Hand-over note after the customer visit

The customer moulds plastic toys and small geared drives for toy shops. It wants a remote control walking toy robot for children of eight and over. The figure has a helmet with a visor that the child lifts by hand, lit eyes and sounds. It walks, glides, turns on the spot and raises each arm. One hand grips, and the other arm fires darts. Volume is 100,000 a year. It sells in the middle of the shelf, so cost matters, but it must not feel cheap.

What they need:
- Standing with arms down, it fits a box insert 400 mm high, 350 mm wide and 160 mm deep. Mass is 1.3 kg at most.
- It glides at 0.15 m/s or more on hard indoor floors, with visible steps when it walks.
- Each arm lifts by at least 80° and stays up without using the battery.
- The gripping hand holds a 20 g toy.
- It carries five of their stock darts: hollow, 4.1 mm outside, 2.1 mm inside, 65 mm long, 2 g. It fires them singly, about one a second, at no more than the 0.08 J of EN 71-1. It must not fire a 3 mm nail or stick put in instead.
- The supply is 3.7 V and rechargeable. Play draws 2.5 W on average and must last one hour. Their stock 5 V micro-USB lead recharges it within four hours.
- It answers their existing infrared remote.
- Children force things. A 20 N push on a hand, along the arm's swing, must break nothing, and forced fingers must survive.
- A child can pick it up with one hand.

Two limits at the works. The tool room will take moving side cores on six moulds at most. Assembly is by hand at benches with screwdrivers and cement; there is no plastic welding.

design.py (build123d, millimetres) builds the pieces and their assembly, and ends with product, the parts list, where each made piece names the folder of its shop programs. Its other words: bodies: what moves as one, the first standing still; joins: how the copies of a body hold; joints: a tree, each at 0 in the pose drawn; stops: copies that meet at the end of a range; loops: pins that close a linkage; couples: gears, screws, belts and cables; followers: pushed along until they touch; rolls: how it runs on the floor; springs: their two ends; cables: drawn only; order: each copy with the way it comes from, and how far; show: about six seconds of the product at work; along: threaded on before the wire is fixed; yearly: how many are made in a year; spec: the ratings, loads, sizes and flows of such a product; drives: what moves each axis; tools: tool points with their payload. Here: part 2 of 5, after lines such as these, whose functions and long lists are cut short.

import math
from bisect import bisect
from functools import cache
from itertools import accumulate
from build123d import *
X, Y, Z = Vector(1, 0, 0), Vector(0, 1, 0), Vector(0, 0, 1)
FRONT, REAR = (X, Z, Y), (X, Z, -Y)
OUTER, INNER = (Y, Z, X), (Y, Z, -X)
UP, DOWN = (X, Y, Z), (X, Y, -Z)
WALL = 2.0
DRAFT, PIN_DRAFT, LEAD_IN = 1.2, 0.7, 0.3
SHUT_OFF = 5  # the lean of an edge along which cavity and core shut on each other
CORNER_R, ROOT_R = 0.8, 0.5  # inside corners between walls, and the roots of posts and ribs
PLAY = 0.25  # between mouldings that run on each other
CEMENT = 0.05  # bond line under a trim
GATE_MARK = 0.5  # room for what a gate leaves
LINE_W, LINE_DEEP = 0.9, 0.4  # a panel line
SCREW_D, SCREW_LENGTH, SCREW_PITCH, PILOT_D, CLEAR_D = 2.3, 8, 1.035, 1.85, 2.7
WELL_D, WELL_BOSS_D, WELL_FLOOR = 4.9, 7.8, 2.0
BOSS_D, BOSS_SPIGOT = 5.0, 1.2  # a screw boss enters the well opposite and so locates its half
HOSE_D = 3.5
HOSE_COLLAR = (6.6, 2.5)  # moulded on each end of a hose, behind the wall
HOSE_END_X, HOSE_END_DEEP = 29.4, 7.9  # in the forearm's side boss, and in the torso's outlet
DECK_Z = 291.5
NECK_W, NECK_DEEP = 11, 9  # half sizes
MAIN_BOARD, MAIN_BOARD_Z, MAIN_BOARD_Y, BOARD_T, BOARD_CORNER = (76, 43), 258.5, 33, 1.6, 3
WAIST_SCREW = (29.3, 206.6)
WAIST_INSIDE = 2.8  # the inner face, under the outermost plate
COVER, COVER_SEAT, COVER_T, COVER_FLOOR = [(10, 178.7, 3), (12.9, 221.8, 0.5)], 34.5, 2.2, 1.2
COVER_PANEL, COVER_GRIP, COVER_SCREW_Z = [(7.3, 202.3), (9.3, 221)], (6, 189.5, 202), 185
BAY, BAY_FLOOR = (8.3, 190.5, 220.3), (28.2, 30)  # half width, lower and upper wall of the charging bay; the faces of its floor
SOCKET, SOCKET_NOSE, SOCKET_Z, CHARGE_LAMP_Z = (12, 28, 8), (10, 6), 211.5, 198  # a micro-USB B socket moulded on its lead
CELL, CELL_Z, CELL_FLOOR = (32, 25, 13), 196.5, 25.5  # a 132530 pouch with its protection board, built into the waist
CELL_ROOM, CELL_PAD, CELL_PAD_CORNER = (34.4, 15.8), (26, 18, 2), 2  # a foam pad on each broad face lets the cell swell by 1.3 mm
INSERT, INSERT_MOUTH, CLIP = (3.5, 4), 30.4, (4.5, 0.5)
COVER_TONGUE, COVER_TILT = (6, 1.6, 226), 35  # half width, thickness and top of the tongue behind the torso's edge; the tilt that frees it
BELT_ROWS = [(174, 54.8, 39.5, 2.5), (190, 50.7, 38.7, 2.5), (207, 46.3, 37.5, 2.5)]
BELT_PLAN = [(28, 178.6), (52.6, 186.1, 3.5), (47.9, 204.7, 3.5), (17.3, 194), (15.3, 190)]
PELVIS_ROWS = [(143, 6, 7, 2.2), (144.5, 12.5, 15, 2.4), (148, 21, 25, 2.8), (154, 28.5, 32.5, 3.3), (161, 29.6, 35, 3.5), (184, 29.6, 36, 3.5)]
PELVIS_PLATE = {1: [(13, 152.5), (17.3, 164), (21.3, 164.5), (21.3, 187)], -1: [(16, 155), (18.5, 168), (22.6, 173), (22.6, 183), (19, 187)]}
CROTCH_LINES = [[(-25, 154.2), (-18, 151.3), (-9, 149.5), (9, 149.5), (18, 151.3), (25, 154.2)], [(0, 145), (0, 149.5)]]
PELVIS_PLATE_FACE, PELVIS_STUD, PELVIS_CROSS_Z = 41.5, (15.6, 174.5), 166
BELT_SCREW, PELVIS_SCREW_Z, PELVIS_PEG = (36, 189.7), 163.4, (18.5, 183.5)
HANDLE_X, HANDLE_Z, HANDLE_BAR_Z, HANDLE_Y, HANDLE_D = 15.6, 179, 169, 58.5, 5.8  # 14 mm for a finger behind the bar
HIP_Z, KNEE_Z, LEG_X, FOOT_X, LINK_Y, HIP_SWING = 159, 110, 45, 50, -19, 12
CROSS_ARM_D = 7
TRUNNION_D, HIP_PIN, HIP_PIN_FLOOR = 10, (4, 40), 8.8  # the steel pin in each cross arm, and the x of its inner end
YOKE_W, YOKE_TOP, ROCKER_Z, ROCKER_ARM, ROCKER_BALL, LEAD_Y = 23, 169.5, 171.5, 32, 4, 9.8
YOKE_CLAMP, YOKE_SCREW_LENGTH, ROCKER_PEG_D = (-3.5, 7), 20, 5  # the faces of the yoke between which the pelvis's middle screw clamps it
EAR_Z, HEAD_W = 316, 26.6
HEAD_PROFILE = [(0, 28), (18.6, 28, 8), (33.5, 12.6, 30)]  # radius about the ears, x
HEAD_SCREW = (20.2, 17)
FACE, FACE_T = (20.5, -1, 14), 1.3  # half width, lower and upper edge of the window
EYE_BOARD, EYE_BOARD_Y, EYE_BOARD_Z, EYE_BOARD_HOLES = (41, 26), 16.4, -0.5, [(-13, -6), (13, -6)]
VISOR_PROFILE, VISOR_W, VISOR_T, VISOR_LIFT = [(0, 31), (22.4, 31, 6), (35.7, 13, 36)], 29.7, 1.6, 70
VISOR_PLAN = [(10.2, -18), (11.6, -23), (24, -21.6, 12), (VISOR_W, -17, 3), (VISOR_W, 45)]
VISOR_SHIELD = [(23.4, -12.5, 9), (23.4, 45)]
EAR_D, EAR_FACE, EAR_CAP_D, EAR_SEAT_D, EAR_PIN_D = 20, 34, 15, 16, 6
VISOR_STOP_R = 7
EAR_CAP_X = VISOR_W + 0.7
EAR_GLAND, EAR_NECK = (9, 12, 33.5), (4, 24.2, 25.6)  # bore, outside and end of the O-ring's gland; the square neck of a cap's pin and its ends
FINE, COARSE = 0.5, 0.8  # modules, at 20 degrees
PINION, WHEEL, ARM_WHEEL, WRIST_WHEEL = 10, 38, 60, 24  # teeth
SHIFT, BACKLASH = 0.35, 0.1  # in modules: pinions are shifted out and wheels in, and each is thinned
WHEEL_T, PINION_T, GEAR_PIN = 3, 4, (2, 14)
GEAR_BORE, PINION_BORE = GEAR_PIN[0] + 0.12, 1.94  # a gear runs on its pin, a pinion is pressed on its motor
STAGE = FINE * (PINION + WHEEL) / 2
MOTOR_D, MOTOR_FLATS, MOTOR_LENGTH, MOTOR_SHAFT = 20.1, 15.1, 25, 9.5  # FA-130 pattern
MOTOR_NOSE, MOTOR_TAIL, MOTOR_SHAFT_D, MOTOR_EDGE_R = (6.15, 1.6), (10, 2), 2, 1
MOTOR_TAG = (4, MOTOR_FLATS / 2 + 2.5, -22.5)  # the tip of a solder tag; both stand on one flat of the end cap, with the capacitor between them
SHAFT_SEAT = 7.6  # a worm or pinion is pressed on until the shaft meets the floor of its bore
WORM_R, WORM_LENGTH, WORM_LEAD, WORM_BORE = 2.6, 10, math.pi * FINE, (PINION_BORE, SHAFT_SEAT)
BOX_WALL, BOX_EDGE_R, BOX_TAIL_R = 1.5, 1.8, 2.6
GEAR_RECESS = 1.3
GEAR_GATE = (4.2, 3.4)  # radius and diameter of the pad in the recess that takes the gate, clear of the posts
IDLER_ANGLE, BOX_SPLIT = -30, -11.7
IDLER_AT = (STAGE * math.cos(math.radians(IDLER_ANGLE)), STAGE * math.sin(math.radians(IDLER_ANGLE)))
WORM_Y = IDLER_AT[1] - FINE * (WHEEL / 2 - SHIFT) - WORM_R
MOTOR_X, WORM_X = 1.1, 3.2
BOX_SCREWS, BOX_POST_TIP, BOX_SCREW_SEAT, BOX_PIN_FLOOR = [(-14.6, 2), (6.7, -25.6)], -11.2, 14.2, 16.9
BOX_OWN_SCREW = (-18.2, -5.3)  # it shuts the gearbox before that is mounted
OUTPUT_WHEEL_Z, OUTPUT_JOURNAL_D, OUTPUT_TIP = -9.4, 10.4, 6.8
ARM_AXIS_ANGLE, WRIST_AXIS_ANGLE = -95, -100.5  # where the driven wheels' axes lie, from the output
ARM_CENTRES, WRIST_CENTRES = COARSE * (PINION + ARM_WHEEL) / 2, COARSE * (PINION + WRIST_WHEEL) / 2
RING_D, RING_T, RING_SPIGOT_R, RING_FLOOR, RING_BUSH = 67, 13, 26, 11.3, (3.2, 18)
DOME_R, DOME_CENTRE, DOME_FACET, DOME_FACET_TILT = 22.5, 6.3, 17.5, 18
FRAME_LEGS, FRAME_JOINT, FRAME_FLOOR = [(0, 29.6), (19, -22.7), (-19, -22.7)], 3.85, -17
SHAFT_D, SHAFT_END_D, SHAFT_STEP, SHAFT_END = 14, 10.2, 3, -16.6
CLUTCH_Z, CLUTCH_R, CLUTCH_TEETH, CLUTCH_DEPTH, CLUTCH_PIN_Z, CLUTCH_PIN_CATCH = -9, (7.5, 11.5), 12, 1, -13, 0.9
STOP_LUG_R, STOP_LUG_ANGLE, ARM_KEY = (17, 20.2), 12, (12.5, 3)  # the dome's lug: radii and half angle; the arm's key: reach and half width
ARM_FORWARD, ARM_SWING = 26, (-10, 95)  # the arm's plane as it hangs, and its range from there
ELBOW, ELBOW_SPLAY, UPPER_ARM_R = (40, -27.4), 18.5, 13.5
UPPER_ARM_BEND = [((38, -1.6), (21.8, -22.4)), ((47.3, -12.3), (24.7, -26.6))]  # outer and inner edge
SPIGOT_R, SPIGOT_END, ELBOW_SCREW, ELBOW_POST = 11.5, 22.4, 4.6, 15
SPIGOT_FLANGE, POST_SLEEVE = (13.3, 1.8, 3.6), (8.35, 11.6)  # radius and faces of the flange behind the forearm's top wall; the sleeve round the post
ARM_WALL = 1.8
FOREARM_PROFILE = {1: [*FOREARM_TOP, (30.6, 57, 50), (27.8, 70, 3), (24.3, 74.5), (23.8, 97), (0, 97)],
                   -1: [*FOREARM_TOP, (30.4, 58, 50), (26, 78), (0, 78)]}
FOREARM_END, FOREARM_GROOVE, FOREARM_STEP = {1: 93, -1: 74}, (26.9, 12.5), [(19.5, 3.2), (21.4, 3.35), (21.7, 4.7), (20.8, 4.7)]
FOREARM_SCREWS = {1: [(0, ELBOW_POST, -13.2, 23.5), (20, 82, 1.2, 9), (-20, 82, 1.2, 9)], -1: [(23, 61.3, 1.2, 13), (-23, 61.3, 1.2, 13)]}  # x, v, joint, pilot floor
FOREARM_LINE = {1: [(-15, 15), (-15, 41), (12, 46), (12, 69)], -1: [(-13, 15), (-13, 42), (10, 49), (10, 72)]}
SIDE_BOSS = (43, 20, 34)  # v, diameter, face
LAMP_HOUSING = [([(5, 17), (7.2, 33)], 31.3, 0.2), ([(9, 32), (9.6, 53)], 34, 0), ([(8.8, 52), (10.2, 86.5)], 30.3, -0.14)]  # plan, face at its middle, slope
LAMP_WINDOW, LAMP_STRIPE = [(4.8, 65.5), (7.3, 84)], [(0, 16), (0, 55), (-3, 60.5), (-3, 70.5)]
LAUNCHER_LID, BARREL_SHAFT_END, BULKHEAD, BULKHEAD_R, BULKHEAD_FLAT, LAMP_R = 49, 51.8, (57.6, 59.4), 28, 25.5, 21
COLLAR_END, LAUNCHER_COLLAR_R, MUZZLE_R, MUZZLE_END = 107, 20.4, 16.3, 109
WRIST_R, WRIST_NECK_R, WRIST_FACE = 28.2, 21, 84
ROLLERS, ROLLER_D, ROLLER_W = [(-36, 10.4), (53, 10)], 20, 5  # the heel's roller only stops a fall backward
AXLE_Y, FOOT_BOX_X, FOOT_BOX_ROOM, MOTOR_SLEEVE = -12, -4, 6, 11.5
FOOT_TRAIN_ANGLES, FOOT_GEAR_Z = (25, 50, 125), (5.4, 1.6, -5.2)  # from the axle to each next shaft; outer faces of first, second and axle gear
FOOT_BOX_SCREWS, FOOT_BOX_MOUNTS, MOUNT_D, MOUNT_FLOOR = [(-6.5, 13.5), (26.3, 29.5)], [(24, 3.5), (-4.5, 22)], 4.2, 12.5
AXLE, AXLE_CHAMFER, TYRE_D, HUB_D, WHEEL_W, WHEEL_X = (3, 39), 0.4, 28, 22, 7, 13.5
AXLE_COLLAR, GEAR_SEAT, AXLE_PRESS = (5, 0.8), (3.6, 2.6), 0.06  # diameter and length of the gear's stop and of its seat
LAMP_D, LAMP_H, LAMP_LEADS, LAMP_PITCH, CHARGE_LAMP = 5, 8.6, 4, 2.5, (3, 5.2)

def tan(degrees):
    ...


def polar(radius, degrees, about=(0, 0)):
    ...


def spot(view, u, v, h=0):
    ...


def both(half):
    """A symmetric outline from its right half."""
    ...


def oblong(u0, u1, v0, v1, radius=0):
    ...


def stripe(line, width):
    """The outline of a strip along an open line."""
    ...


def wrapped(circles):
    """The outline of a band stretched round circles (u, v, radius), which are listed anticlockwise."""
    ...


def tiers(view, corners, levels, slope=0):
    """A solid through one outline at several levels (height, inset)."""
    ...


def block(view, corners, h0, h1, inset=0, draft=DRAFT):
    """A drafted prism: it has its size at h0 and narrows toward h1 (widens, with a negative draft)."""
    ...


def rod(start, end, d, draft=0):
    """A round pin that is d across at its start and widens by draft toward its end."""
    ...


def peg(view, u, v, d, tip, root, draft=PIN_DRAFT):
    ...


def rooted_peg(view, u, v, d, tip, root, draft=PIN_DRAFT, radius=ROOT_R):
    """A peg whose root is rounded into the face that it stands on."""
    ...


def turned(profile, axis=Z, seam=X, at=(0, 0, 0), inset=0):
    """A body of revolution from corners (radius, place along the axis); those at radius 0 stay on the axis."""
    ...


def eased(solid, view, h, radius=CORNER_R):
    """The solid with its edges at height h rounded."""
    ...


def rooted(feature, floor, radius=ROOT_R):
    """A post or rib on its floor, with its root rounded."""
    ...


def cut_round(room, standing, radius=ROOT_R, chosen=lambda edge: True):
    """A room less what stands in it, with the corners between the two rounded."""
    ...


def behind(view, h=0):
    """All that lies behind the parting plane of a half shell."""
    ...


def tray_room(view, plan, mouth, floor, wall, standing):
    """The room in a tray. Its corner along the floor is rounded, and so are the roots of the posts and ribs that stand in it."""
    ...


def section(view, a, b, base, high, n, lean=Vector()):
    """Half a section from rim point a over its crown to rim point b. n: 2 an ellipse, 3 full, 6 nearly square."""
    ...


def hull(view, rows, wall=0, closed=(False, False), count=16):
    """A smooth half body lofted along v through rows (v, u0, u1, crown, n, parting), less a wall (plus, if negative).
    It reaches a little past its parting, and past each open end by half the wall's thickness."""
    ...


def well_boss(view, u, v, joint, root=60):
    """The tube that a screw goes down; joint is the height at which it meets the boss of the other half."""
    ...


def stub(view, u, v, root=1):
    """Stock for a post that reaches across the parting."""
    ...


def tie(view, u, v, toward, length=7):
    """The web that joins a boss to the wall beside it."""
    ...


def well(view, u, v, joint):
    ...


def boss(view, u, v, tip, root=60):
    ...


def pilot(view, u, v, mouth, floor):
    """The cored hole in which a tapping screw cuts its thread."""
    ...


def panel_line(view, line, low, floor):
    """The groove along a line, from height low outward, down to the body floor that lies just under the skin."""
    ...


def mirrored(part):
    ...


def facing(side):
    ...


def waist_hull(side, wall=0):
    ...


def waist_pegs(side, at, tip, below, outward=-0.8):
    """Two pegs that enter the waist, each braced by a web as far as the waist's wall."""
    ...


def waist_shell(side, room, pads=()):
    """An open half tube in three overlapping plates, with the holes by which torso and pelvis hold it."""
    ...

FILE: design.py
def make_waist_front():
    """With the cell's pocket, and two blades that back the charging socket."""
    x, z = WAIST_SCREW
    width, height = CELL_ROOM
    room = oblong(-width / 2, width / 2, CELL_Z - height / 2, CELL_Z + height / 2, 1)
    floor = [block(FRONT, oblong(u - 0.6, u + 0.6, CELL_Z - height, CELL_Z + height), CELL_FLOOR, 45, draft=-PIN_DRAFT) for u in (-10, 0, 10)]
    inside = tiers(FRONT, room, [(-1, -0.7), (0.3, -0.7), (1.5, -0.3), (CELL_FLOOR, 0), (45, 0.25)])
    notch = block(FRONT, oblong(-width / 2 - 4, 2 - width / 2, CELL_Z - 3, CELL_Z + 3), 9, -1, draft=-DRAFT)  # for the cell's lead
    half, low, top, tip = width / 2 + 1.5, CELL_Z - height / 2 - 1.5, CELL_Z + height / 2 + 1.5, SOCKET_Z + SOCKET[2] / 2
    blade = [(4.6, top, 1), (4.6, tip, ROOT_R), (3.4, tip, ROOT_R), (3.4, top, 1)]
    pocket = block(FRONT, both([(half, low, 2.5), (half, top, 2.5), *blade]), 0, 40, draft=-PIN_DRAFT)
    hollow = waist_hull(1, WAIST_INSIDE)
    for feature in (pocket, *(boss(FRONT, hand * x, z, 0) for hand in (1, -1))):
        hollow = cut_round(hollow, feature, ROOT_R, lambda edge: edge.center().Y > 5 and abs(edge.tangent_at(0.5).Y) < 0.99)
    cell_room = (waist_hull(1, WAIST_INSIDE) & inside).solid()
    cell_room = cell_room.fillet(CORNER_R, cell_room.faces().sort_by(Axis.Y)[-1].edges()).cut(*floor)
    with BuildPart() as shell:
        add(waist_shell(1, hollow.fuse(behind(FRONT), cell_room, notch)))
        add([pilot(FRONT, hand * x, z, 0, 18) for hand in (1, -1)], mode=Mode.SUBTRACT)
    return shell.part


def make_waist_rear():
    """The bay under the cover holds only the charging socket and its lamp. Two tees keep the cell in its pocket."""
    x, z = WAIST_SCREW
    (half, low, top), (seat, floor) = BAY, BAY_FLOOR
    bay = oblong(-half, half, low, top, 1)
    about_socket = lambda width, height: oblong(-width / 2, width / 2, SOCKET_Z - height / 2, SOCKET_Z + height / 2, 1)
    tees = [block(REAR, oblong(hand * 12.5 - u, hand * 12.5 + u, CELL_Z - v, CELL_Z + v), 0, 40, draft=-PIN_DRAFT) for hand in (1, -1) for u, v in ((0.6, 4.5), (2.2, 0.6))]
    with BuildPart() as shell:
        standing = [*(well_boss(REAR, hand * x, z, 0) for hand in (1, -1)), peg(REAR, 0, COVER_SCREW_Z, 7.4, INSERT_MOUTH - INSERT[1] - 2.2, 40), *tees]
        standing += [block(REAR, bay, seat, 40, -1.3, -PIN_DRAFT), tie(REAR, x, z, 0), tie(REAR, -x, z, 180)]
        standing.append(block(REAR, about_socket(*SOCKET[::2]), seat - 12, 40, -1.5, -PIN_DRAFT))
        hollow = waist_hull(-1, WAIST_INSIDE).fuse(behind(REAR)).cut(*standing)
        add(waist_shell(-1, hollow, [block(REAR, both(COVER), COVER_SEAT, 26, 0.2, -DRAFT), stub(REAR, x, z, -0.1), stub(REAR, -x, z, -0.1)]))
        add([hole for hand in (1, -1) for hole in well(REAR, hand * x, z, 0)], mode=Mode.SUBTRACT)
        add(block(REAR, bay, floor, 40, 0.3, -PIN_DRAFT), mode=Mode.SUBTRACT)
        add(tiers(REAR, about_socket(*SOCKET[::2]), [(seat - 13, -0.6), (seat - 12, -0.6), (seat - 11.4, -0.25), (seat, -0.1)]), mode=Mode.SUBTRACT)
        add([block(REAR, about_socket(*SOCKET_NOSE), seat - 1, floor + 1, -0.15, 0), peg(REAR, 0, CHARGE_LAMP_Z, CHARGE_LAMP[0] + 0.1, seat - 1, floor + 1, 0)], mode=Mode.SUBTRACT)
        add([peg(REAR, 0, COVER_SCREW_Z, CLIP[0] + 0.7, INSERT_MOUTH, 40), peg(REAR, 0, COVER_SCREW_Z, INSERT[0], INSERT_MOUTH - INSERT[1] - 0.8, INSERT_MOUTH + 1, 0)], mode=Mode.SUBTRACT)
    return shell.part


def make_cell_pad():
    with BuildPart() as pad:
        with BuildSketch():
            RectangleRounded(*CELL_PAD[:2], CELL_PAD_CORNER)
        extrude(amount=CELL_PAD[2])
    return pad.part


def make_power_cover():
    face = COVER_SEAT + COVER_T
    half, low, top = COVER_GRIP
    with BuildPart() as cover:
        add(tiers(REAR, both(COVER), [(COVER_SEAT, 0), (face - 0.5, 0.05), (face, 0.45)]))
        add(tiers(REAR, oblong(-half, half, low, top), [(face - 1, 0), (face + 0.6, 0.1), (face + 1.6, 1)]))
        add(block(REAR, oblong(-COVER_TONGUE[0], COVER_TONGUE[0], COVER[1][1] - 1, COVER_TONGUE[2], 0.8), COVER_SEAT, COVER_SEAT + COVER_TONGUE[1], draft=0))
        add(block(REAR, both(COVER_PANEL), face - 0.6, face + 1, -0.1, 0), mode=Mode.SUBTRACT)
        add([peg(REAR, 0, COVER_SCREW_Z, d, h, 45, 0) for d, h in ((CLEAR_D, 30), (WELL_D + 0.4, COVER_SEAT + COVER_FLOOR))], mode=Mode.SUBTRACT)
    return cover.part


def make_cover_panel():
    seat = COVER_SEAT + COVER_T - 0.6
    with BuildPart() as panel:
        add(tiers(REAR, both(COVER_PANEL), [(seat, 0.05), (seat + 0.9, 0.05), (seat + 1.3, 0.45)]))
    return panel.part


@cache
def pelvis_hull(side, wall=0):
    return hull(facing(side), [(z, -w, w, deep, n) for z, w, deep, n in PELVIS_ROWS], wall, (True, False), 18)


@cache
def pelvis_form(side, wall=0):
    view = facing(side)
    belt = hull(view, [(z, -w, w, deep, n) for z, w, deep, n in BELT_ROWS], wall, count=5) & block(view, both(BELT_PLAN), -3, 45, wall)
    plate = tiers(view, both(PELVIS_PLATE[side]), [(22, wall - 0.4), (PELVIS_PLATE_FACE - 1 - wall, wall), (PELVIS_PLATE_FACE - wall, wall + 1)])
    low = PELVIS_PLATE[side][0][1]
    bevels = [(34, low - 1.5), (PELVIS_PLATE_FACE + 1, low + 7.5), (PELVIS_PLATE_FACE + 1, 181.5), (38.5, 188.5), (0, 200), (0, 140)]
    return belt.fuse(pelvis_hull(side, wall), plate & block((view[2], Z, X), bevels, -30, 30, wall, 0))


def pelvis_shell(side, standing, stubs=()):
    """A hollow half, with the openings for the waist, the hip yoke, the rocker and the legs' leads."""
    view = facing(side)
    r, arm = TRUNNION_D / 2, CROSS_ARM_D / 2
    cuts = [waist_hull(side, 0.5) & block(view, oblong(-50, 50, 186.5, 215), -3, 45, draft=0)]
    seat = lambda radius, axis, deep: (HIP_Z, radius + 0.1 - (deep - axis) * tan(SHUT_OFF), deep)  # its leaning sides touch a round bar
    notches = [seat(r, 0, r - 0.1), (ROCKER_Z, 2.6, 5.5), (HIP_Z, 1.4, LEAD_Y + 2.5) if side > 0 else seat(arm, -LINK_Y, arm + 0.1 - LINK_Y)]
    cuts += [block(view, oblong(hand * 22, hand * 34, z - half, z + half), deep, -2, draft=-SHUT_OFF) for z, half, deep in notches for hand in (1, -1)]
    form = pelvis_form(side).fuse(*stubs) if stubs else pelvis_form(side)
    return form.cut(pelvis_form(side, WALL).fuse(behind(view), *cuts).cut(*standing, *waist_pegs(side, PELVIS_PEG, 25, 5, -0.7 * side)))


def belt_screws():
    """x, z and the joint's height behind the parting."""
    return [(hand * BELT_SCREW[0], BELT_SCREW[1], -5) for hand in (1, -1)]


def make_pelvis_front():
    with BuildPart() as shell:
        posts = [*((x, z, -joint) for x, z, joint in belt_screws()), (0, PELVIS_SCREW_Z, YOKE_CLAMP[1])]
        add(pelvis_shell(1, [boss(FRONT, *post) for post in posts]))
        add([pilot(FRONT, x, z, tip, tip + 19) for x, z, tip in posts], mode=Mode.SUBTRACT)
        add([peg(FRONT, hand * PELVIS_STUD[0], PELVIS_STUD[1], 5.4, PELVIS_PLATE_FACE + 1.2, PELVIS_PLATE_FACE - 0.5, 22) for hand in (1, -1)])
        with BuildSketch(Plane((0, PELVIS_PLATE_FACE - 0.7, PELVIS_CROSS_Z), x_dir=X, z_dir=Y)):
            SlotOverall(27, 2.6, rotation=45)
            SlotOverall(27, 2.6, rotation=-45)
        extrude(amount=2, mode=Mode.SUBTRACT)
    return shell.part


def make_pelvis_rear():
    with BuildPart() as shell:
        standing = [*(well_boss(REAR, *screw) for screw in belt_screws()), peg(REAR, 0, PELVIS_SCREW_Z, WELL_BOSS_D, -YOKE_CLAMP[0], 60)]
        add(pelvis_shell(-1, standing, [stub(REAR, x, z, -0.3) for x, z, _ in belt_screws()]))
        add([*(hole for screw in belt_screws() for hole in well(REAR, *screw)), *well(REAR, 0, PELVIS_SCREW_Z, -YOKE_CLAMP[0])[:2]], mode=Mode.SUBTRACT)
        for hand in (1, -1):  # a collar round each end of the handle
            add(peg(REAR, hand * HANDLE_X, HANDLE_Z, HANDLE_D + 2.2, PELVIS_PLATE_FACE + 1.5, PELVIS_PLATE_FACE - 0.5, 15))
            add(peg(REAR, hand * HANDLE_X, HANDLE_Z, HANDLE_D + 0.15, PELVIS_PLATE_FACE, PELVIS_PLATE_FACE + 2, 3), mode=Mode.SUBTRACT)
        add([panel_line(REAR, line, 1, pelvis_hull(-1, LINE_DEEP)) for line in CROTCH_LINES], mode=Mode.SUBTRACT)
        add(block(REAR, both(COVER), 28, 45, -0.4, -DRAFT), mode=Mode.SUBTRACT)
        add([peg(REAR, hand * HANDLE_X, HANDLE_Z, CLEAR_D, 36, 45, 0) for hand in (1, -1)], mode=Mode.SUBTRACT)
    return shell.part


def make_carry_handle():
    with BuildPart() as handle:
        with BuildLine() as path:
            side = [(HANDLE_X, 4.2 - HANDLE_Y, HANDLE_Z), (HANDLE_X, -HANDLE_Y, HANDLE_Z), (HANDLE_X, -HANDLE_Y, HANDLE_BAR_Z)]
            FilletPolyline(*side, *[(-x, y, z) for x, y, z in reversed(side)], radius=4)
        with BuildSketch(Plane(side[0], z_dir=-Y)):
            Circle(HANDLE_D / 2)
        sweep(path=path.line)
        add([peg(REAR, hand * HANDLE_X, HANDLE_Z, HANDLE_D, HANDLE_Y - 4.2, PELVIS_PLATE_FACE, -PIN_DRAFT) for hand in (1, -1)])
        add([pilot(REAR, hand * HANDLE_X, HANDLE_Z, PELVIS_PLATE_FACE, HANDLE_Y - 5) for hand in (1, -1)], mode=Mode.SUBTRACT)
        add(block(REAR, oblong(2 - HANDLE_X, HANDLE_X - 2, HANDLE_BAR_Z - 1, HANDLE_BAR_Z + 1, 1), HANDLE_Y + 0.8, HANDLE_Y - 4.5, draft=-DRAFT), mode=Mode.SUBTRACT)
    return handle.part


# ======== Head


def about_ears(profile, side, inset=0):
    return turned([*profile, *[(c[0], -c[1], *c[2:]) for c in reversed(profile)]], X, Y * -side, inset=inset)


def head_form(side, wall=0):
    view, chin = facing(side), DECK_Z + 0.1 - EAR_Z
    neck = [(NECK_W + 2.5, chin - 4.5 - 2 * wall), (NECK_W + 2.5, chin - 2.6), (NECK_W, chin - 2.6), (NECK_W, chin + 4)]
    skull = about_ears(HEAD_PROFILE, side, wall) & block(view, oblong(-HEAD_W, HEAD_W, chin, 40), -3, 40, wall)
    return skull.fuse(block(view, oblong(-NECK_W, NECK_W, chin - 9, chin + 6) if wall else both(neck), -2, NECK_DEEP - wall, 0.75 * wall, SHUT_OFF if wall else 0.6))


def head_shell(side, standing):
    view = facing(side)
    pads = [block(view, oblong(hand * (HEAD_W - 3.4), hand * 30, -5, 5), -2, 30, draft=-DRAFT) for hand in (1, -1)]
    hollow = head_form(side, WALL).cut(*pads).fuse(behind(view)).cut(*standing)
    return head_form(side).cut(hollow, rod(X * -30, X * 30, EAR_PIN_D + 0.1))


def face_plan():
    half, low, top = FACE
    return oblong(-half, half, low, top, 3)


def make_head_front():
    x, z = HEAD_SCREW
    posts = [(u, EYE_BOARD_Z + v) for u, v in EYE_BOARD_HOLES]
    with BuildPart() as shell:
        add(head_shell(1, [*(boss(FRONT, hand * x, z, 0) for hand in (1, -1)), *(boss(FRONT, u, v, EYE_BOARD_Y + BOARD_T) for u, v in posts)]))
        add([pilot(FRONT, hand * x, z, 0, 12) for hand in (1, -1)], mode=Mode.SUBTRACT)
        add([pilot(FRONT, u, v, EYE_BOARD_Y + BOARD_T, 27.5) for u, v in posts], mode=Mode.SUBTRACT)
        add(block(FRONT, face_plan(), 14, 40, 1.2, 0), mode=Mode.SUBTRACT)
        for plan in (face_plan(), oblong(-2, 2, FACE[2] - 1, FACE[2] + GATE_MARK)):  # the lens's seat, with a nick for the mark of its gate
            add(block(FRONT, plan, 14, 40, -0.1, 0).cut(about_ears(HEAD_PROFILE, 1, 1 + CEMENT)), mode=Mode.SUBTRACT)
    return shell.part


def make_head_rear():
    (x, z), (square, inner, outer) = HEAD_SCREW, EAR_NECK
    with BuildPart() as shell:
        add(head_shell(-1, [*(well_boss(REAR, hand * x, z, 0) for hand in (1, -1)), *(tie(REAR, hand * x, z, 90 - hand * way) for hand in (1, -1) for way in (35, 65, 95))]))
        add([block(REAR, oblong(hand * (HEAD_W - 1), hand * (HEAD_W + 1.3), VISOR_STOP_R - 1, VISOR_STOP_R + 2), 0, 2.5) for hand in (1, -1)])  # the visor's stops
        for hand in (1, -1):  # a fork holds each ear cap by its square neck
            add(block(REAR, oblong(hand * (inner + 0.1), hand * (outer - 0.1), -4, 4), 0, 4, draft=0))
            add(block(REAR, oblong(hand * inner, hand * outer, -square / 2 - 0.05, square / 2 + 0.05), square / 2 + 0.05, -1, draft=0), mode=Mode.SUBTRACT)
        add([hole for hand in (1, -1) for hole in well(REAR, hand * x, z, 0)], mode=Mode.SUBTRACT)
    return shell.part


def make_face_lens():
    with BuildPart() as lens:
        add(about_ears(HEAD_PROFILE, 1, 1 - FACE_T) & block(FRONT, face_plan(), 14, 40, draft=0))
        add(about_ears(HEAD_PROFILE, 1, 1), mode=Mode.SUBTRACT)
    return lens.part


def ear_seat(hand, end):
    """The room in a visor's ear for the cap, round the gland of the O-ring that brakes it."""
    (bore, outside, rim), floor, r = EAR_GLAND, VISOR_W + 0.6, EAR_SEAT_D / 2
    return turned([(0, floor), (bore / 2, floor), (bore / 2, rim - 0.6), (bore / 2 + 0.35, rim), (outside / 2 - 0.05, rim), (outside / 2, floor), (r, floor),
                   (r + (end - floor) * tan(DRAFT), end), (0, end)], X * hand, Z)


def make_visor():
    inner_face = VISOR_W - VISOR_T
    with BuildPart() as visor:
        add(about_ears(VISOR_PROFILE, 1) & block(FRONT, both(VISOR_PLAN), -3, 40, draft=0.8))
        add(about_ears(VISOR_PROFILE, 1, -0.5) & block(FRONT, both(VISOR_SHIELD), -3, 40, draft=0.8))
        add(block(OUTER, [(-0.3, EAR_D / 2), (14.5, 43), (-20, 43), (-20, -30), (9, -30), (-0.3, -EAR_D / 2)], -40, 40, draft=0), mode=Mode.SUBTRACT)
        for hand in (1, -1):
            add(turned([(0, inner_face - 1), (EAR_D / 2, inner_face - 1), (EAR_D / 2, EAR_FACE, 1.5), (0, EAR_FACE)], X * hand, Z))
        room = tiers(FRONT, oblong(-inner_face, inner_face, -45, 45), [(-12, -0.15), (0, 0), (8, 0.1), (15, 0.1 + 7 * tan(SHUT_OFF)), (40, 1.05)])  # it leans where the mould shuts beside the cheeks
        y, z = polar(VISOR_STOP_R, 90 - VISOR_LIFT)
        ribs = [block(FRONT, oblong(hand * (HEAD_W + 0.5), hand * 31, z - 1.4, z), y, 30, draft=-PIN_DRAFT) for hand in (1, -1)]
        add((about_ears(VISOR_PROFILE, 1, VISOR_T) & room).cut(*ribs), mode=Mode.SUBTRACT)
        for hand in (1, -1):
            add([rod(X * hand * 25, X * hand * 36, EAR_PIN_D + PLAY), ear_seat(hand, 36)], mode=Mode.SUBTRACT)
    return visor.part


def make_ear_cap():
    """Its pin is the visor's pivot, and the head's rear shell locks it. The origin lies on the face that holds the visor in."""
    r, pin, (square, inner, outer) = EAR_CAP_D / 2, EAR_PIN_D / 2, EAR_NECK
    with BuildPart() as cap:
        add(turned([(0, 4.6), (1.05, 4.6), (1.2, -7.4), (pin - 0.5, -7.4), (pin - 0.08, -6.8), (pin + 0.05, 4.2), (r - 1.35, 3.4), (r - 1.25, 0), (r, 0),
                    (r - 0.1, 5.2, 1.5), (3, 7, 8), (0, 7)]))
        with BuildSketch(Plane.XY.offset(inner - EAR_CAP_X)):
            Circle(pin + 1)
            Rectangle(square, square, mode=Mode.SUBTRACT)
        extrude(amount=outer - inner, mode=Mode.SUBTRACT)
    return cap.part


# ======== Gears and gearboxes


def toothed(count, module, z):
    """The outline of an involute gear at height z, with a tooth on +x."""
    shift = SHIFT if count == PINION else -SHIFT
    pitch = module * count / 2
    base, root = pitch * math.cos(math.radians(20)), pitch - module * (1.25 - shift)
    tip = pitch + module * (1 + shift - 0.15 * (count == PINION))
    involute = lambda r: math.degrees(math.tan(angle := math.acos(min(base / r, 1))) - angle)
    half = lambda r: math.degrees((math.pi / 2 + 2 * shift * tan(20) - BACKLASH) / count) + involute(pitch) - involute(r)
    start = max(base, root)
    edges = []
    for k in range(count):
        at = lambda r, way, tooth=k: Vector(*polar(r, 360 * tooth / count + way * half(r)), z)
        flank = lambda way: Edge.make_three_point_arc(at(start, way), at(0.6 * start + 0.4 * tip, way), at(tip, way))
        edges += [flank(-1), Edge.make_line(at(tip, -1), at(tip, 1)), flank(1), Edge.make_line(at(root, 1), at(root, -1, k + 1))]
        if root < base:
            edges += [Edge.make_line(at(root, way), at(base, way)) for way in (-1, 1)]
    return Face(Wire(edges))


def meshing(angle, teeth, other_teeth, toward):
    """How far the other gear is turned, whose axis lies in the direction toward from a gear that is turned by angle."""
    return toward + 180 + 180 / other_teeth - (angle - toward) * teeth / other_teeth


def make_compound_gear():
    with BuildPart() as gear:
        extrude(toothed(WHEEL, FINE, 0), WHEEL_T, Z)
        extrude(toothed(PINION, FINE, WHEEL_T), PINION_T, Z)
        add(turned([(3.2, -1), (7.4, -1), (7.2, GEAR_RECESS), (3.4, GEAR_RECESS)]), mode=Mode.SUBTRACT)
        add(peg(UP, GEAR_GATE[0], 0, GEAR_GATE[1], 0, GEAR_RECESS + 0.5, SHUT_OFF))
        Hole(GEAR_BORE / 2)
    return gear.part


def make_output_gear():
    wheel_top = OUTPUT_WHEEL_Z + WHEEL_T
    with BuildPart() as gear:
        extrude(toothed(WHEEL, FINE, OUTPUT_WHEEL_Z), WHEEL_T, Z)
        add(peg(UP, 0, 0, OUTPUT_JOURNAL_D - 0.05, 0.2, wheel_top))
        extrude(toothed(PINION, COARSE, 0.2), OUTPUT_TIP - 0.2, Z)
        add(turned([(2.1, OUTPUT_WHEEL_Z - 1), (3.8, OUTPUT_WHEEL_Z - 1), (3.6, -2), (2.3, -2)]), mode=Mode.SUBTRACT)
        add([peg(UP, 0, 0, GEAR_BORE, OUTPUT_WHEEL_Z - 1, -2.6, 0), peg(UP, 0, 0, 3, -1.2, OUTPUT_TIP + 1)], mode=Mode.SUBTRACT)
    return gear.part


def make_worm():
    """Single start, right hand, 5.5 degrees of lead: it holds its load."""
    tip, root = WORM_R + FINE, WORM_R - 1.25 * FINE
    half = lambda r: WORM_LEAD / 4 + 0.03 + (r - WORM_R) * tan(20)
    section = Face(Wire.make_polygon([(root, 0, -half(root)), (tip + 0.1, 0, -half(tip + 0.1)), (tip + 0.1, 0, half(tip + 0.1)), (root, 0, half(root))]))
    groove = Solid.sweep(section, Wire([Edge.make_helix(WORM_LEAD, WORM_LEAD, WORM_R)]), is_frenet=True)
    with BuildPart() as worm:
        Cylinder(tip, WORM_LENGTH, rotation=(0, 0, 100), align=(Align.CENTER, Align.CENTER, Align.MIN))
        for k in range(-1, math.ceil(WORM_LENGTH / WORM_LEAD) + 1):
            add(groove.translate(Z * k * WORM_LEAD), mode=Mode.SUBTRACT)
        add(peg(UP, 0, 0, *WORM_BORE, -1, 0), mode=Mode.SUBTRACT)
    return worm.part


def blind_bore(d, depth):
    """The bore of a hub that is pressed on from z = 0 until the shaft's end meets its floor."""
    return turned([(0, -1), (d / 2 + LEAD_IN, -1), (d / 2 + LEAD_IN, 0), (d / 2, LEAD_IN), (d / 2, depth), (0, depth)])


def make_motor_pinion():
    with BuildPart() as pinion:
        extrude(toothed(PINION, FINE, 0), PINION_T + 0.6, Z)
        add(peg(UP, 0, 0, 3.9, SHAFT_SEAT + 1, PINION_T))
        add(blind_bore(PINION_BORE, SHAFT_SEAT), mode=Mode.SUBTRACT)
    return pinion.part


def make_axle_gear():
    with BuildPart() as gear:
        extrude(toothed(WHEEL, FINE, 0), WHEEL_T, Z)
        add(turned([(3.6, -1), (7.4, -1), (7.2, GEAR_RECESS), (3.8, GEAR_RECESS)]), mode=Mode.SUBTRACT)
        add(peg(UP, 0, 0, 6.6, WHEEL_T + 0.4, WHEEL_T, 0))
        add(blind_bore(GEAR_SEAT[0] - AXLE_PRESS, WHEEL_T + 1).translate(Z * AXLE_COLLAR[1]), mode=Mode.SUBTRACT)
        add(peg(UP, 0, 0, AXLE_COLLAR[0] + 0.2, AXLE_COLLAR[1], -1, 0), mode=Mode.SUBTRACT)
    return gear.part


def wrist_axis():
    return polar(WRIST_CENTRES, WRIST_AXIS_ANGLE)

def arm_box_tray(view, split, standing):
    """Case or lid of the arm gearbox: a tray that stands on the plane of the motor's axis."""
    tail = MOTOR_X - MOTOR_LENGTH - 0.2 - BOX_WALL + BOX_TAIL_R
    plan = wrapped([(tail, WORM_Y - 9.45 + BOX_TAIL_R, BOX_TAIL_R), (*BOX_SCREWS[1], 4.7), (*IDLER_AT, 11.9), (0, 0, 11.9), (*BOX_SCREWS[0], 4.7), (tail, WORM_Y + 10 - BOX_TAIL_R, BOX_TAIL_R)])
    top = split - BOX_SPLIT
    nose_rib = [(MOTOR_X + 0.15, WORM_Y + 4.2), (MOTOR_X + 0.15, WORM_Y - 14), (BOX_SCREWS[1][0], WORM_Y - 14), (BOX_SCREWS[1][0], WORM_Y - 4.2),
                (MOTOR_X + 1.5, WORM_Y - 4.2), (MOTOR_X + 1.5, WORM_Y + 4.2)]
    cradle = [block(view, nose_rib, split, top, draft=-PIN_DRAFT),
              block(view, oblong(tail - 3, -7, WORM_Y + MOTOR_FLATS / 2 + 0.2, WORM_Y + 8.9), split, top, draft=-PIN_DRAFT)]
    posts = [peg(view, *screw, WELL_BOSS_D, split - 1, top) for screw in BOX_SCREWS]
    room = tray_room(view, plan, split - 1, top - BOX_WALL, BOX_WALL, [*cradle, *posts, *standing])
    axis = lambda x: Vector(x, WORM_Y, BOX_SPLIT)
    seats = [rod(axis(MOTOR_X - 1), axis(MOTOR_X + 3), MOTOR_NOSE[0] + 0.1), rod(axis(tail - 4), axis(tail + 1), MOTOR_TAIL[0] + 0.1)]
    tags = MOTOR_X + MOTOR_TAG[2]
    seats.append(block(view, oblong(tags - 2.4, tags + 3.5, WORM_Y - 13, WORM_Y - 7), split + MOTOR_TAG[0] + 1.5, split - 1, draft=-SHUT_OFF))  # the window for the motor's tags
    return eased(block(view, plan, split, top, draft=PIN_DRAFT), view, top, BOX_EDGE_R).cut(room, *seats)


def make_gearbox_case():
    split, bore = -BOX_SPLIT, GEAR_PIN[0] + 0.03
    seats = [(*IDLER_AT, split + WHEEL_T / 2 + 0.2), (0, 0, 0.2 - OUTPUT_WHEEL_Z)]
    with BuildPart() as case:
        web = block(DOWN, stripe([BOX_OWN_SCREW, BOX_SCREWS[0]], 3.6), split - 1, 2 * split, draft=-PIN_DRAFT)
        add(arm_box_tray(DOWN, split, [peg(DOWN, *BOX_OWN_SCREW, WELL_BOSS_D, split - 1, 2 * split), web]))
        add([rooted_peg(DOWN, x, y, 3.85, tip, 2 * split - BOX_WALL) for x, y, tip in seats])
        add([peg(DOWN, x, y, bore, tip - 1, BOX_PIN_FLOOR, 0) for x, y, tip in seats], mode=Mode.SUBTRACT)
        for x, y in (*BOX_SCREWS, BOX_OWN_SCREW):
            add([peg(DOWN, x, y, WELL_D, BOX_SCREW_SEAT, 30), peg(DOWN, x, y, CLEAR_D, split, 20, 0), peg(DOWN, x, y, BOSS_D + 0.15, split + 1, split - 1, 5)], mode=Mode.SUBTRACT)
    return case.part


def make_gearbox_lid():
    idler_top = BOX_SPLIT + WHEEL_T / 2 + PINION_T
    with BuildPart() as lid:
        standing = [peg(UP, 0, 0, OUTPUT_JOURNAL_D + 2.6, OUTPUT_WHEEL_Z + WHEEL_T + 0.3, 0), peg(UP, *IDLER_AT, 4.4, idler_top + 0.2, 0)]
        standing += [boss(UP, *BOX_OWN_SCREW, BOX_SPLIT, 0), block(UP, stripe([BOX_OWN_SCREW, polar(4.2, 155, BOX_OWN_SCREW)], 2.4), BOX_SPLIT, 0, draft=-PIN_DRAFT)]
        add(arm_box_tray(UP, BOX_SPLIT, standing))
        add([peg(UP, *screw, BOSS_D, BOX_SPLIT - 1, BOX_SPLIT + 0.2, 0) for screw in BOX_SCREWS])
        add(peg(UP, *BOX_OWN_SCREW, BOSS_D, BOX_SPLIT - 1, BOX_SPLIT, 0))
        add(pilot(UP, *BOX_OWN_SCREW, BOX_SPLIT - 1, -BOX_WALL), mode=Mode.SUBTRACT)
        add([peg(UP, 0, 0, OUTPUT_JOURNAL_D + 0.1, 0.1, -8), peg(UP, *IDLER_AT, GEAR_PIN[0] + 0.03, -8, -2.6, 0)], mode=Mode.SUBTRACT)
        for x, y in BOX_SCREWS:
            add([peg(UP, x, y, BOSS_D + 0.12, BOX_POST_TIP, 1), peg(UP, x, y, CLEAR_D, -15, 0, 0)], mode=Mode.SUBTRACT)
        add(peg(UP, *wrist_axis(), GEAR_PIN[0] + 0.03, -2, 1, 0), mode=Mode.SUBTRACT)  # for the pin of the claw's crank
    return lid.part


def foot_shafts():
    """The places of axle, second gear, first gear and motor."""
    return list(accumulate(FOOT_TRAIN_ANGLES, lambda at, angle: polar(STAGE, angle, at), initial=(0, 0)))


def motor_sleeve(grow, start, length, draft):
    """The outside or the bore of the sleeve that grips a foot's motor."""
    with BuildPart() as sleeve:
        with BuildSketch(Plane.XY.offset(start)) as plan:
            with Locations(foot_shafts()[3]):
                Circle(MOTOR_D / 2 + grow)
                Rectangle(30, MOTOR_FLATS + 2 * grow, mode=Mode.INTERSECT)
            fillet(plan.vertices(), MOTOR_EDGE_R + grow)
        extrude(amount=length, taper=draft)
    return sleeve.part.solid()


def foot_box_tray(side):
    """Case (side -1) or lid (side 1) of a foot's gearbox, with the sockets by which the boot holds it."""
    view, top = UP if side > 0 else DOWN, FOOT_BOX_ROOM + BOX_WALL
    axle, second, first, motor = foot_shafts()
    plan = wrapped([(*axle, 11.6), (*FOOT_BOX_MOUNTS[0], 7), (*first, 12.5), (*FOOT_BOX_SCREWS[1], 4.7), (19, 31.2, 4.7), (3, 31.2, 4.7), (*FOOT_BOX_MOUNTS[1], 6.2)])
    faces = [side * (z - (WHEEL_T + PINION_T) / 2) + (WHEEL_T + PINION_T) / 2 + 0.2 for z in FOOT_GEAR_Z[:2]]
    floor = MOUNT_FLOOR - side * FOOT_BOX_X
    posts = [peg(view, *screw, WELL_BOSS_D if side < 0 else BOSS_D + 2, -1, top) for screw in FOOT_BOX_SCREWS]
    tray = eased(block(view, plan, 0, top, draft=PIN_DRAFT), view, top, BOX_EDGE_R)
    if side > 0:
        tray = rooted(motor_sleeve(1.6, top - 0.5, MOTOR_SLEEVE + 0.5, PIN_DRAFT), tray)
    tray = tray.cut(tray_room(view, plan, -1, FOOT_BOX_ROOM, BOX_WALL, posts))
    tray = tray.fuse(*(rooted_peg(view, *at, 3.85, face, FOOT_BOX_ROOM, radius=min(ROOT_R, 0.8 * (FOOT_BOX_ROOM - face))) for at, face in zip((first, second), faces)),
                     *(peg(view, *at, 4.4, top + 0.8, top - 0.5) for at in (first, second)),
                     rooted_peg(view, *axle, 6, 0.2 - FOOT_GEAR_Z[2], FOOT_BOX_ROOM, 0), rooted_peg(view, *axle, 6, WHEEL_X + FOOT_BOX_X - 0.2, top, 0),
                     *(rooted_peg(view, *at, MOUNT_D + 2.6, floor + 5, top) for at in FOOT_BOX_MOUNTS))
    holes = [peg(view, *at, GEAR_PIN[0] + 0.03, 0, GEAR_PIN[1] / 2 + 0.15, 0) for at in (first, second)] + [peg(view, *axle, AXLE[0] + 0.15, 0, 12, 0)]
    holes += [peg(view, *at, MOUNT_D + 0.2, floor, floor + 6) for at in FOOT_BOX_MOUNTS] + [peg(view, *at, MOUNT_D, floor - 1.5, 5) for at in FOOT_BOX_MOUNTS]
    holes += [peg(view, *at, MOUNT_D + 0.2, floor + 4.5, floor + 5.1, 35) for at in FOOT_BOX_MOUNTS]
    return tray.cut(*holes)


def make_foot_gearbox_case():
    with BuildPart() as case:
        add(foot_box_tray(-1))
        add([hole for screw in FOOT_BOX_SCREWS for hole in well(DOWN, *screw, BOSS_SPIGOT)], mode=Mode.SUBTRACT)
    return case.part


def make_foot_gearbox_lid():
    motor, top = foot_shafts()[3], FOOT_BOX_ROOM + BOX_WALL
    with BuildPart() as lid:
        add(foot_box_tray(1))
        add([peg(UP, *screw, BOSS_D, -BOSS_SPIGOT, 0.5, 0) for screw in FOOT_BOX_SCREWS])
        add([pilot(UP, *screw, -BOSS_SPIGOT, 6) for screw in FOOT_BOX_SCREWS], mode=Mode.SUBTRACT)
        add(eased(motor_sleeve(-0.02, top, MOTOR_SLEEVE + 0.5, -PIN_DRAFT), UP, top), mode=Mode.SUBTRACT)
        add(peg(UP, *motor, MOTOR_NOSE[0] + 0.1, 0, top + 1, 0), mode=Mode.SUBTRACT)
    return lid.part


def make_wheel():
    r = HUB_D / 2
    with BuildPart() as wheel:
        add(turned([(0, 0), (r + 1, 0), (r + 1, 1), (r, 1), (r - 0.08, WHEEL_W - 0.5), (r - 0.5, WHEEL_W), (r - 1.7, WHEEL_W), (r - 1.8, 1.8), (3.4, 1.8), (3.3, WHEEL_W), (0, WHEEL_W)]))
        add(blind_bore(AXLE[0] - AXLE_PRESS, AXLE[1] / 2 - WHEEL_X), mode=Mode.SUBTRACT)
    return wheel.part


def make_tyre():
    with BuildPart() as tyre:
        add(turned(oblong(HUB_D / 2 - 0.35, TYRE_D / 2, 1, WHEEL_W, 0.6)))
    return tyre.part


def make_roller():
    r, half = ROLLER_D / 2, ROLLER_W / 2
    bore = WELL_BOSS_D / 2 + 0.25
    with BuildPart() as roller:
        add(turned([(bore, 0.5 - half), (bore + 0.5, -half), (r, -half, 0.8), (r, half, 0.8), (r - 1.8, half), (r - 1.9, -0.5), (bore + 1.7, -0.5), (bore + 1.6, half),
                    (bore + 0.5, half), (bore, half - 0.5)]))
    return roller.part


# ======== Shoulders and upper arms


def sector(radii, start, end):
    """Part of a ring, as a face on z = 0."""
    inner, outer = (Edge.make_circle(r, start_angle=start, end_angle=end) for r in radii)
    return Face(Wire([inner, Edge.make_line(inner @ 1, outer @ 1), outer, Edge.make_line(outer @ 0, inner @ 0)]))


@cache
def make_right_shoulder_ring():
    r, (low, high), floor = RING_D / 2, RING_BUSH, RING_FLOOR
    bore, spigot = SHAFT_D / 2 + 0.12, RING_SPIGOT_R
    with BuildPart() as ring:
        add(turned([(r, 0), (r - 0.3, RING_T - 2.8, 1), (r - 3.2, RING_T, 1), (DOME_R + 0.1, RING_T), (DOME_R, floor, CORNER_R), (bore + 1.9, floor, WALL / 2), (bore + 1.8, high),
                    (bore + 0.1, high), (bore, (low + high) / 2), (bore + 0.1, low), (bore + 2.6, low), (bore + 2.7, floor - 2, WALL / 2), (spigot - 1.7, floor - 2, WALL / 2),
                    (spigot - 1.5, -1.8), (spigot - 0.4, -1.8), (spigot, -1.2), (spigot + 0.2, RING_T - 2, WALL / 2), (r - 4, RING_T - 2, WALL / 2), (r - 2.2, RING_T - 3.7, WALL / 2),
                    (r - 1.9, 0)]))
        add([boss(UP, *leg, -FRAME_JOINT, RING_T - 1) & turned([(0, -9), (r - 1, -9), (r - 1, 9.8), (r - 3.5, 12.3), (0, 12.3)]) for leg in FRAME_LEGS])
        add([pilot(UP, *leg, -FRAME_JOINT, 9) for leg in FRAME_LEGS], mode=Mode.SUBTRACT)
        ends = [ARM_FORWARD + swing + way * (STOP_LUG_ANGLE + 0.2) for swing, way in zip(ARM_SWING, (-1, 1))]
        slot = sector((STOP_LUG_R[0] - 0.7, STOP_LUG_R[1] + 0.4), *ends)  # the dome's lug runs in it; its ends are the arm's stops
        extrude(slot.translate(Z * (floor - 3)), 4, Z, mode=Mode.SUBTRACT)
    return ring.part


def make_left_shoulder_ring():
    return mirrored(make_right_shoulder_ring())


def facet(depth=0):
    """The plane on the dome on which the upper arm stands."""
    way = spot(FRONT, *polar(1, 90 - DOME_FACET_TILT))
    return Plane(Z * DOME_CENTRE + way * (DOME_FACET - depth), z_dir=way)


def make_shoulder_dome():
    lug = lambda outer: [polar(r, way * STOP_LUG_ANGLE) for r, way in ((STOP_LUG_R[0], -1), (outer, -1), (outer, 1), (STOP_LUG_R[0], 1))]
    base, (reach, half) = RING_FLOOR + 0.3, ARM_KEY
    with BuildPart() as dome:
        with Locations((0, 0, DOME_CENTRE)):
            Sphere(DOME_R, rotation=(0, 0, 90))
        split(bisect_by=facet(), keep=Keep.BOTTOM)
        room = Solid.make_sphere(DOME_R - ARM_WALL, Plane(Z * DOME_CENTRE, x_dir=Y, z_dir=Z)).split(facet(ARM_WALL), Keep.BOTTOM)
        add(room.cut(peg(UP, 0, 0, SHAFT_D + 3.6, RING_BUSH[1] + 0.15, 30), block(UP, lug(DOME_R + 2), base, 30, draft=-DRAFT)).fuse(behind(UP, base)), mode=Mode.SUBTRACT)
        add(block(UP, lug(STOP_LUG_R[1]), RING_FLOOR - 2.5, base, draft=0))
        add([peg(UP, 0, 0, SHAFT_D + 0.15, RING_BUSH[1], 30), block(UP, oblong(5, reach + 0.2, -half - 0.1, half + 0.1), RING_BUSH[1] - 0.5, 30, draft=-DRAFT)], mode=Mode.SUBTRACT)
    return dome.part


def face_teeth(z):
    """The clutch's ring of teeth with flanks at 45 degrees; they hang under z."""
    inner, outer = CLUTCH_R
    tooth = block(OUTER, [(-0.9 - CLUTCH_DEPTH, z + 0.5), (-0.4, z - CLUTCH_DEPTH), (0.4, z - CLUTCH_DEPTH), (0.9 + CLUTCH_DEPTH, z + 0.5)], inner, outer, draft=0)
    return [tooth.rotate(Axis.Z, 360 * k / CLUTCH_TEETH) for k in range(CLUTCH_TEETH)]


def make_arm_wheel():
    low, web = FRAME_FLOOR + 2.4, CLUTCH_Z
    with BuildPart() as wheel:
        extrude(toothed(ARM_WHEEL, COARSE, low), web - low + 0.4, Z)
        add(turned([(0, web), (21.5, web), (21.2, web + 2), (6.6, web + 2, ROOT_R), (6.5, web + 6), (0, web + 6)]))
        add([eased(peg(UP, 0, 0, 41, web, low - 1), UP, web), peg(UP, 0, 0, SHAFT_END_D + PLAY, web - 1, 0, 0)], mode=Mode.SUBTRACT)
        add(face_teeth(web))
    return wheel.part


def make_clutch_plate():
    with BuildPart() as plate:
        add(peg(UP, 0, 0, 2 * CLUTCH_R[1] - 0.6, CLUTCH_PIN_Z - 1, CLUTCH_Z - 0.05))
        add(face_teeth(CLUTCH_Z - 0.03), mode=Mode.SUBTRACT)
        add(peg(UP, 0, 0, 2 * CLUTCH_R[0] + 0.6, CLUTCH_Z - CLUTCH_DEPTH - 0.2, 0, 0), mode=Mode.SUBTRACT)
        add(peg(UP, 0, 0, SHAFT_END_D + 0.2, -20, 0, 0), mode=Mode.SUBTRACT)
        for reach, rise in ((GEAR_PIN[1] / 2 + 0.3, 1), (15, 1 - CLUTCH_PIN_CATCH)):  # the cross pin's seat, and the shallower way in that shuts it in
            add(block(REAR, oblong(-1.03, 1.03, CLUTCH_PIN_Z - 4, CLUTCH_PIN_Z + rise, 1), -reach, reach, draft=0), mode=Mode.SUBTRACT)
    return plate.part


def shoulder_box():
    """Where the gearbox lies in the shoulder: behind the axis, under the frame."""
    return Pos(*polar(ARM_CENTRES, ARM_AXIS_ANGLE), FRAME_FLOOR) * Rot(0, 0, 180)


def make_shoulder_frame():
    box = shoulder_box()
    posts = [tuple((box * Pos(*screw)).position)[:2] for screw in BOX_SCREWS]
    output = tuple(box.position)[:2]
    plan = wrapped([(*FRAME_LEGS[0], 4.2), (*FRAME_LEGS[2], 4.2), (*output, 7.5), (*posts[0], 4.2), (*FRAME_LEGS[1], 4.2)])
    with BuildPart() as frame:
        add(block(UP, plan, FRAME_FLOOR, FRAME_FLOOR + 1.7, draft=0))
        add([well_boss(DOWN, *leg, FRAME_JOINT, -FRAME_FLOOR - 0.5) for leg in FRAME_LEGS])
        add([boss(UP, *post, FRAME_FLOOR + BOX_POST_TIP, FRAME_FLOOR + 0.5) for post in posts])
        add([hole for leg in FRAME_LEGS for hole in well(DOWN, *leg, FRAME_JOINT)], mode=Mode.SUBTRACT)
        add([pilot(UP, *post, FRAME_FLOOR + BOX_POST_TIP, FRAME_FLOOR) for post in posts], mode=Mode.SUBTRACT)
        add([peg(UP, *at, d, -20, -10, 0) for at, d in ((output, OUTPUT_JOURNAL_D + 0.6), ((0, 0), SHAFT_END_D + PLAY))], mode=Mode.SUBTRACT)
    return frame.part


def down_forearm(v):
    """A place on the forearm's axis, in the upper arm's x and z."""
    return polar(v, ELBOW_SPLAY - 90, ELBOW)


def upper_arm_form(side, wall=0):
    """The bent tube with the shoulder's shaft at one end and the forearm's spigot at the other."""
    view, flat = facing(side), lambda p: Vector(p[0], 0, p[1])
    seat = polar(DOME_FACET + 0.1 + wall, -DOME_FACET_TILT, (DOME_CENTRE, 0))
    ends = [(seat, 90 - DOME_FACET_TILT), (down_forearm(-0.6 - wall), ELBOW_SPLAY)]
    rims = [(polar(UPPER_ARM_R, angle, at), polar(-UPPER_ARM_R, angle, at)) for at, angle in ends]
    leans = [flat(polar(tan(DRAFT), -DOME_FACET_TILT)), Vector(), Vector(), flat(polar(-tan(DRAFT), ELBOW_SPLAY - 90))]
    sections = []
    for (a, b), lean in zip([rims[0], *UPPER_ARM_BEND, rims[1]], leans):
        step = (Vector(*b) - Vector(*a)).normalized() * wall
        sections.append(section(view, tuple(Vector(*a) + step)[:2], tuple(Vector(*b) - step)[:2], -0.6 - 0.2 * wall, UPPER_ARM_R - wall, 2, lean))
    big, small = SHAFT_D / 2 - wall, SHAFT_END_D / 2 - wall
    shaft = turned([(0, SHAFT_END - wall), (small - 0.4, SHAFT_END - wall), (small, SHAFT_END + 0.5), (small, SHAFT_STEP + wall), (big - 0.4, SHAFT_STEP + wall),
                    (big, SHAFT_STEP + 0.5 + wall), (big, 27.3 - 2.8 * wall), (0, 27.3 - 2.8 * wall)], X, Y * -side)
    r, end, (rim, upper, lower) = SPIGOT_R - wall, SPIGOT_END - wall, SPIGOT_FLANGE
    flange = [] if wall else [(r, upper), (rim, upper + 0.1), (rim, lower - 0.1), (r, lower)]
    spigot = turned([(0, -1.2 - wall), (r, -1.2 - wall), *flange, (r, end - 0.9), (r - 0.4, end - 0.4), (1, end), (0, end)], flat(polar(1, ELBOW_SPLAY - 90)), Y * -side, flat(ELBOW))
    return Solid.make_loft(sections).fuse(shaft, spigot)


def upper_arm_half(side, standing):
    view = facing(side)
    solid = upper_arm_form(side).fuse(block(view, oblong(18.6, 23, -ARM_KEY[0], -5.5), -1, ARM_KEY[1], draft=0))  # the key that turns the dome
    post, (bore, outside) = down_forearm(ELBOW_POST), POST_SLEEVE
    sleeve = [peg(view, *post, outside, 0, 20), block(view, stripe([down_forearm(ELBOW_SCREW + 1), post], 3), BOSS_SPIGOT + 0.1, 20, draft=-PIN_DRAFT)]
    half = solid.cut(behind(view).fuse(*upper_arm_form(side, ARM_WALL).solids()).cut(standing, *sleeve))
    return half.cut(peg(view, *post, bore, 0, 20), peg(view, CLUTCH_PIN_Z, 0, GEAR_PIN[0] + 0.03, -1, 9, 0))


def make_upper_arm():
    with BuildPart() as half:
        add(upper_arm_half(-1, boss(REAR, *down_forearm(ELBOW_SCREW), 0)))
        add(pilot(REAR, *down_forearm(ELBOW_SCREW), 0, SPIGOT_R - 1.6), mode=Mode.SUBTRACT)
    return half.part


def make_upper_arm_cover():
    with BuildPart() as half:
        add(upper_arm_half(1, well_boss(FRONT, *down_forearm(ELBOW_SCREW), 0)))
        add(well(FRONT, *down_forearm(ELBOW_SCREW), 0), mode=Mode.SUBTRACT)
        add(block(FRONT, stripe([down_forearm(SPIGOT_FLANGE[1] - 0.3), down_forearm(ELBOW_SCREW)], WELL_D + 0.6), SPIGOT_R - 0.5, 20, draft=-DRAFT), mode=Mode.SUBTRACT)  # the flange is open at the well
    return half.part


# ======== Forearms. The right one's front is its +y, the left one's its -y


def along_arm(side):
    return X, -Z, Y * side


@cache
def barrel(hand, side, inset=0):
    return turned(FOREARM_PROFILE[hand], -Z, Y * -side, inset=inset)


def hoop(side, radius, v0, v1):
    """A rib round the inside of a forearm."""
    return block(along_arm(side), oblong(-33, 33, v0, v1), 0, 33, draft=-PIN_DRAFT).cut(rod(-Z * (v0 - 1), -Z * (v1 + 1), 2 * radius))


def collar_seat(side):
    """Two angles behind the hose's collar, so that the hose can't be pushed into the gears."""
    back, v, r = HOSE_END_X - 0.3, SIDE_BOSS[0], HOSE_COLLAR[0] / 2 + 0.25
    angle = [(back - 1.2, 2.2), (back, 2.2), (back, r), (33, r), (33, r + 1.4), (back - 1.2, r + 1.4)]
    return [block(along_arm(side), [(x, v + way * u) for x, u in angle], 0, 12, draft=-PIN_DRAFT) for way in (1, -1)]


def forearm_half(hand, side, standing, outside=(), inside=(), posts=()):
    """A half barrel with its side bosses, ring groove and clasps; outside and inside are further bodies and their rooms."""
    view, (boss_v, boss_d, boss_face) = along_arm(side), SIDE_BOSS
    ends = lambda wall: block(view, oblong(-boss_face, boss_face, -0.5, FOREARM_END[hand]), -3, 40, wall)
    side_boss = lambda wall: turned([(0, -36), (boss_d / 2 - 3, -36), (boss_d / 2, -32.5, 2), (boss_d / 2, 32.5, 2), (boss_d / 2 - 3, 36), (0, 36)], X, Y * -side, -Z * boss_v, wall)
    radius, v = FOREARM_GROOVE
    groove = turned([(radius - 0.9, v), (radius + 1, v - 4), (radius + 1.5, v + 1.3)], -Z, Y * -side)
    clasps = [barrel(hand, side, -0.5) & block(view, plan, -2, top) for plan, top in
              ((oblong(-2.6, 2.6, v - 5.5, v + 2.5), 35), (oblong(15, 33, v - 5.5, v + 2.5), 2.6), (oblong(-33, -15, v - 5.5, v + 2.5), 2.6))]
    plate = barrel(hand, side, -0.9) & block(view, oblong(22, 35, 24, 64), -2, 8)
    solid = barrel(hand, side).cut(groove).fuse(side_boss(0), plate, turned(FOREARM_STEP, -Z, Y * -side), *clasps, *outside) & ends(0)
    room = barrel(hand, side, ARM_WALL).fuse(side_boss(ARM_WALL), *inside) & ends(ARM_WALL)
    mouths = [rod(Z, -Z * 4, 2 * SPIGOT_R + 0.2), rod(-Z * (FOREARM_END[hand] - 3), -Z * 99, 2 * (LAUNCHER_COLLAR_R if hand > 0 else WRIST_NECK_R) + 0.3),
              rod(Vector(28, 0, -boss_v), Vector(38, 0, -boss_v), HOSE_D + 0.3)]
    solid = solid.fuse(*(stub(view, *post) for post in posts)) if posts else solid
    return solid.cut(room.fuse(behind(view), *mouths).cut(*standing, *collar_seat(side)))


def launcher_ribs(side):
    """The grooves that hold the bulkhead by its rim and flats, and the collar by its lip."""
    (back, front), lip = BULKHEAD, BULKHEAD_R - 2.6
    keys = [block(along_arm(side), oblong(way * (BULKHEAD_FLAT + 0.25), way * 34, back - 0.9, front + 0.9), 0, 18, draft=-PIN_DRAFT) for way in (1, -1)]
    return [*keys, hoop(side, lip, back - 1.5, back - 0.42), hoop(side, lip, front + 0.42, front + 1.5), hoop(side, 19.6, 87.2, 88.3)]


def forearm_rear(hand, standing):
    side = -hand
    view = along_arm(side)
    screws = [screw[:3] for screw in FOREARM_SCREWS[hand]]
    ties = [tie(view, x, v, 0 if x > 0 else 180) for x, v, _ in screws if x]
    half = forearm_half(hand, side, [*standing, *ties, *(well_boss(view, *screw) for screw in screws)], posts=[(x, v) for x, v, joint in screws if joint < 0])
    line = block(view, stripe(FOREARM_LINE[hand], 1), 15, 35, draft=0).cut(barrel(hand, side, 0.45))
    return half.cut(line, *(hole for screw in screws for hole in well(view, *screw)))


def forearm_front(hand, standing, outside=(), inside=(), posts=()):
    view = along_arm(hand)
    screws = [(x, v, -joint, floor) for x, v, joint, floor in FOREARM_SCREWS[hand]]
    half = forearm_half(hand, hand, [*standing, *(boss(view, *screw[:3]) for screw in screws)], outside, inside, posts)
    return half.cut(*(pilot(view, *screw) for screw in screws))


def lamp_housing(k, plan, levels):
    """A body on one step of the housing over the right forearm's lamp; its levels count from that step's face."""
    (_, v0), (_, v1) = LAMP_HOUSING[k][0]
    _, face, slope = LAMP_HOUSING[k]
    return tiers(along_arm(1), both(plan), [(face - slope * (v0 + v1) / 2 + h, inset) for h, inset in levels], slope)


def make_right_forearm_front():
    view = along_arm(1)
    step = lambda k, wall: lamp_housing(k, LAMP_HOUSING[k][0], [(-10, wall - 0.5), (-0.8 - wall, wall), (-wall, wall + 0.8)])
    lugs = barrel(1, 1, -1.3) & block(view, oblong(-18, 18, 36.5, 45.5, 4.4), 20, 36)
    with BuildPart() as half:
        add(forearm_front(1, launcher_ribs(1), [*(step(k, 0) for k in range(3)), lugs], [step(k, ARM_WALL) for k in (1, 2)]))
        add([lamp_housing(2, LAMP_WINDOW, [(-0.9, -0.1), (1, -0.15)]), lamp_housing(2, LAMP_WINDOW, [(-2.2, 1.1), (1, 1)])], mode=Mode.SUBTRACT)
    return half.part


def make_right_forearm_rear():
    with BuildPart() as half:
        add(forearm_rear(1, launcher_ribs(-1)))
    return half.part


def make_right_lamp_window():
    with BuildPart() as window:
        add(lamp_housing(2, LAMP_WINDOW, [(-0.9 + CEMENT, 0), (0.3, 0.05)]))
    return window.part
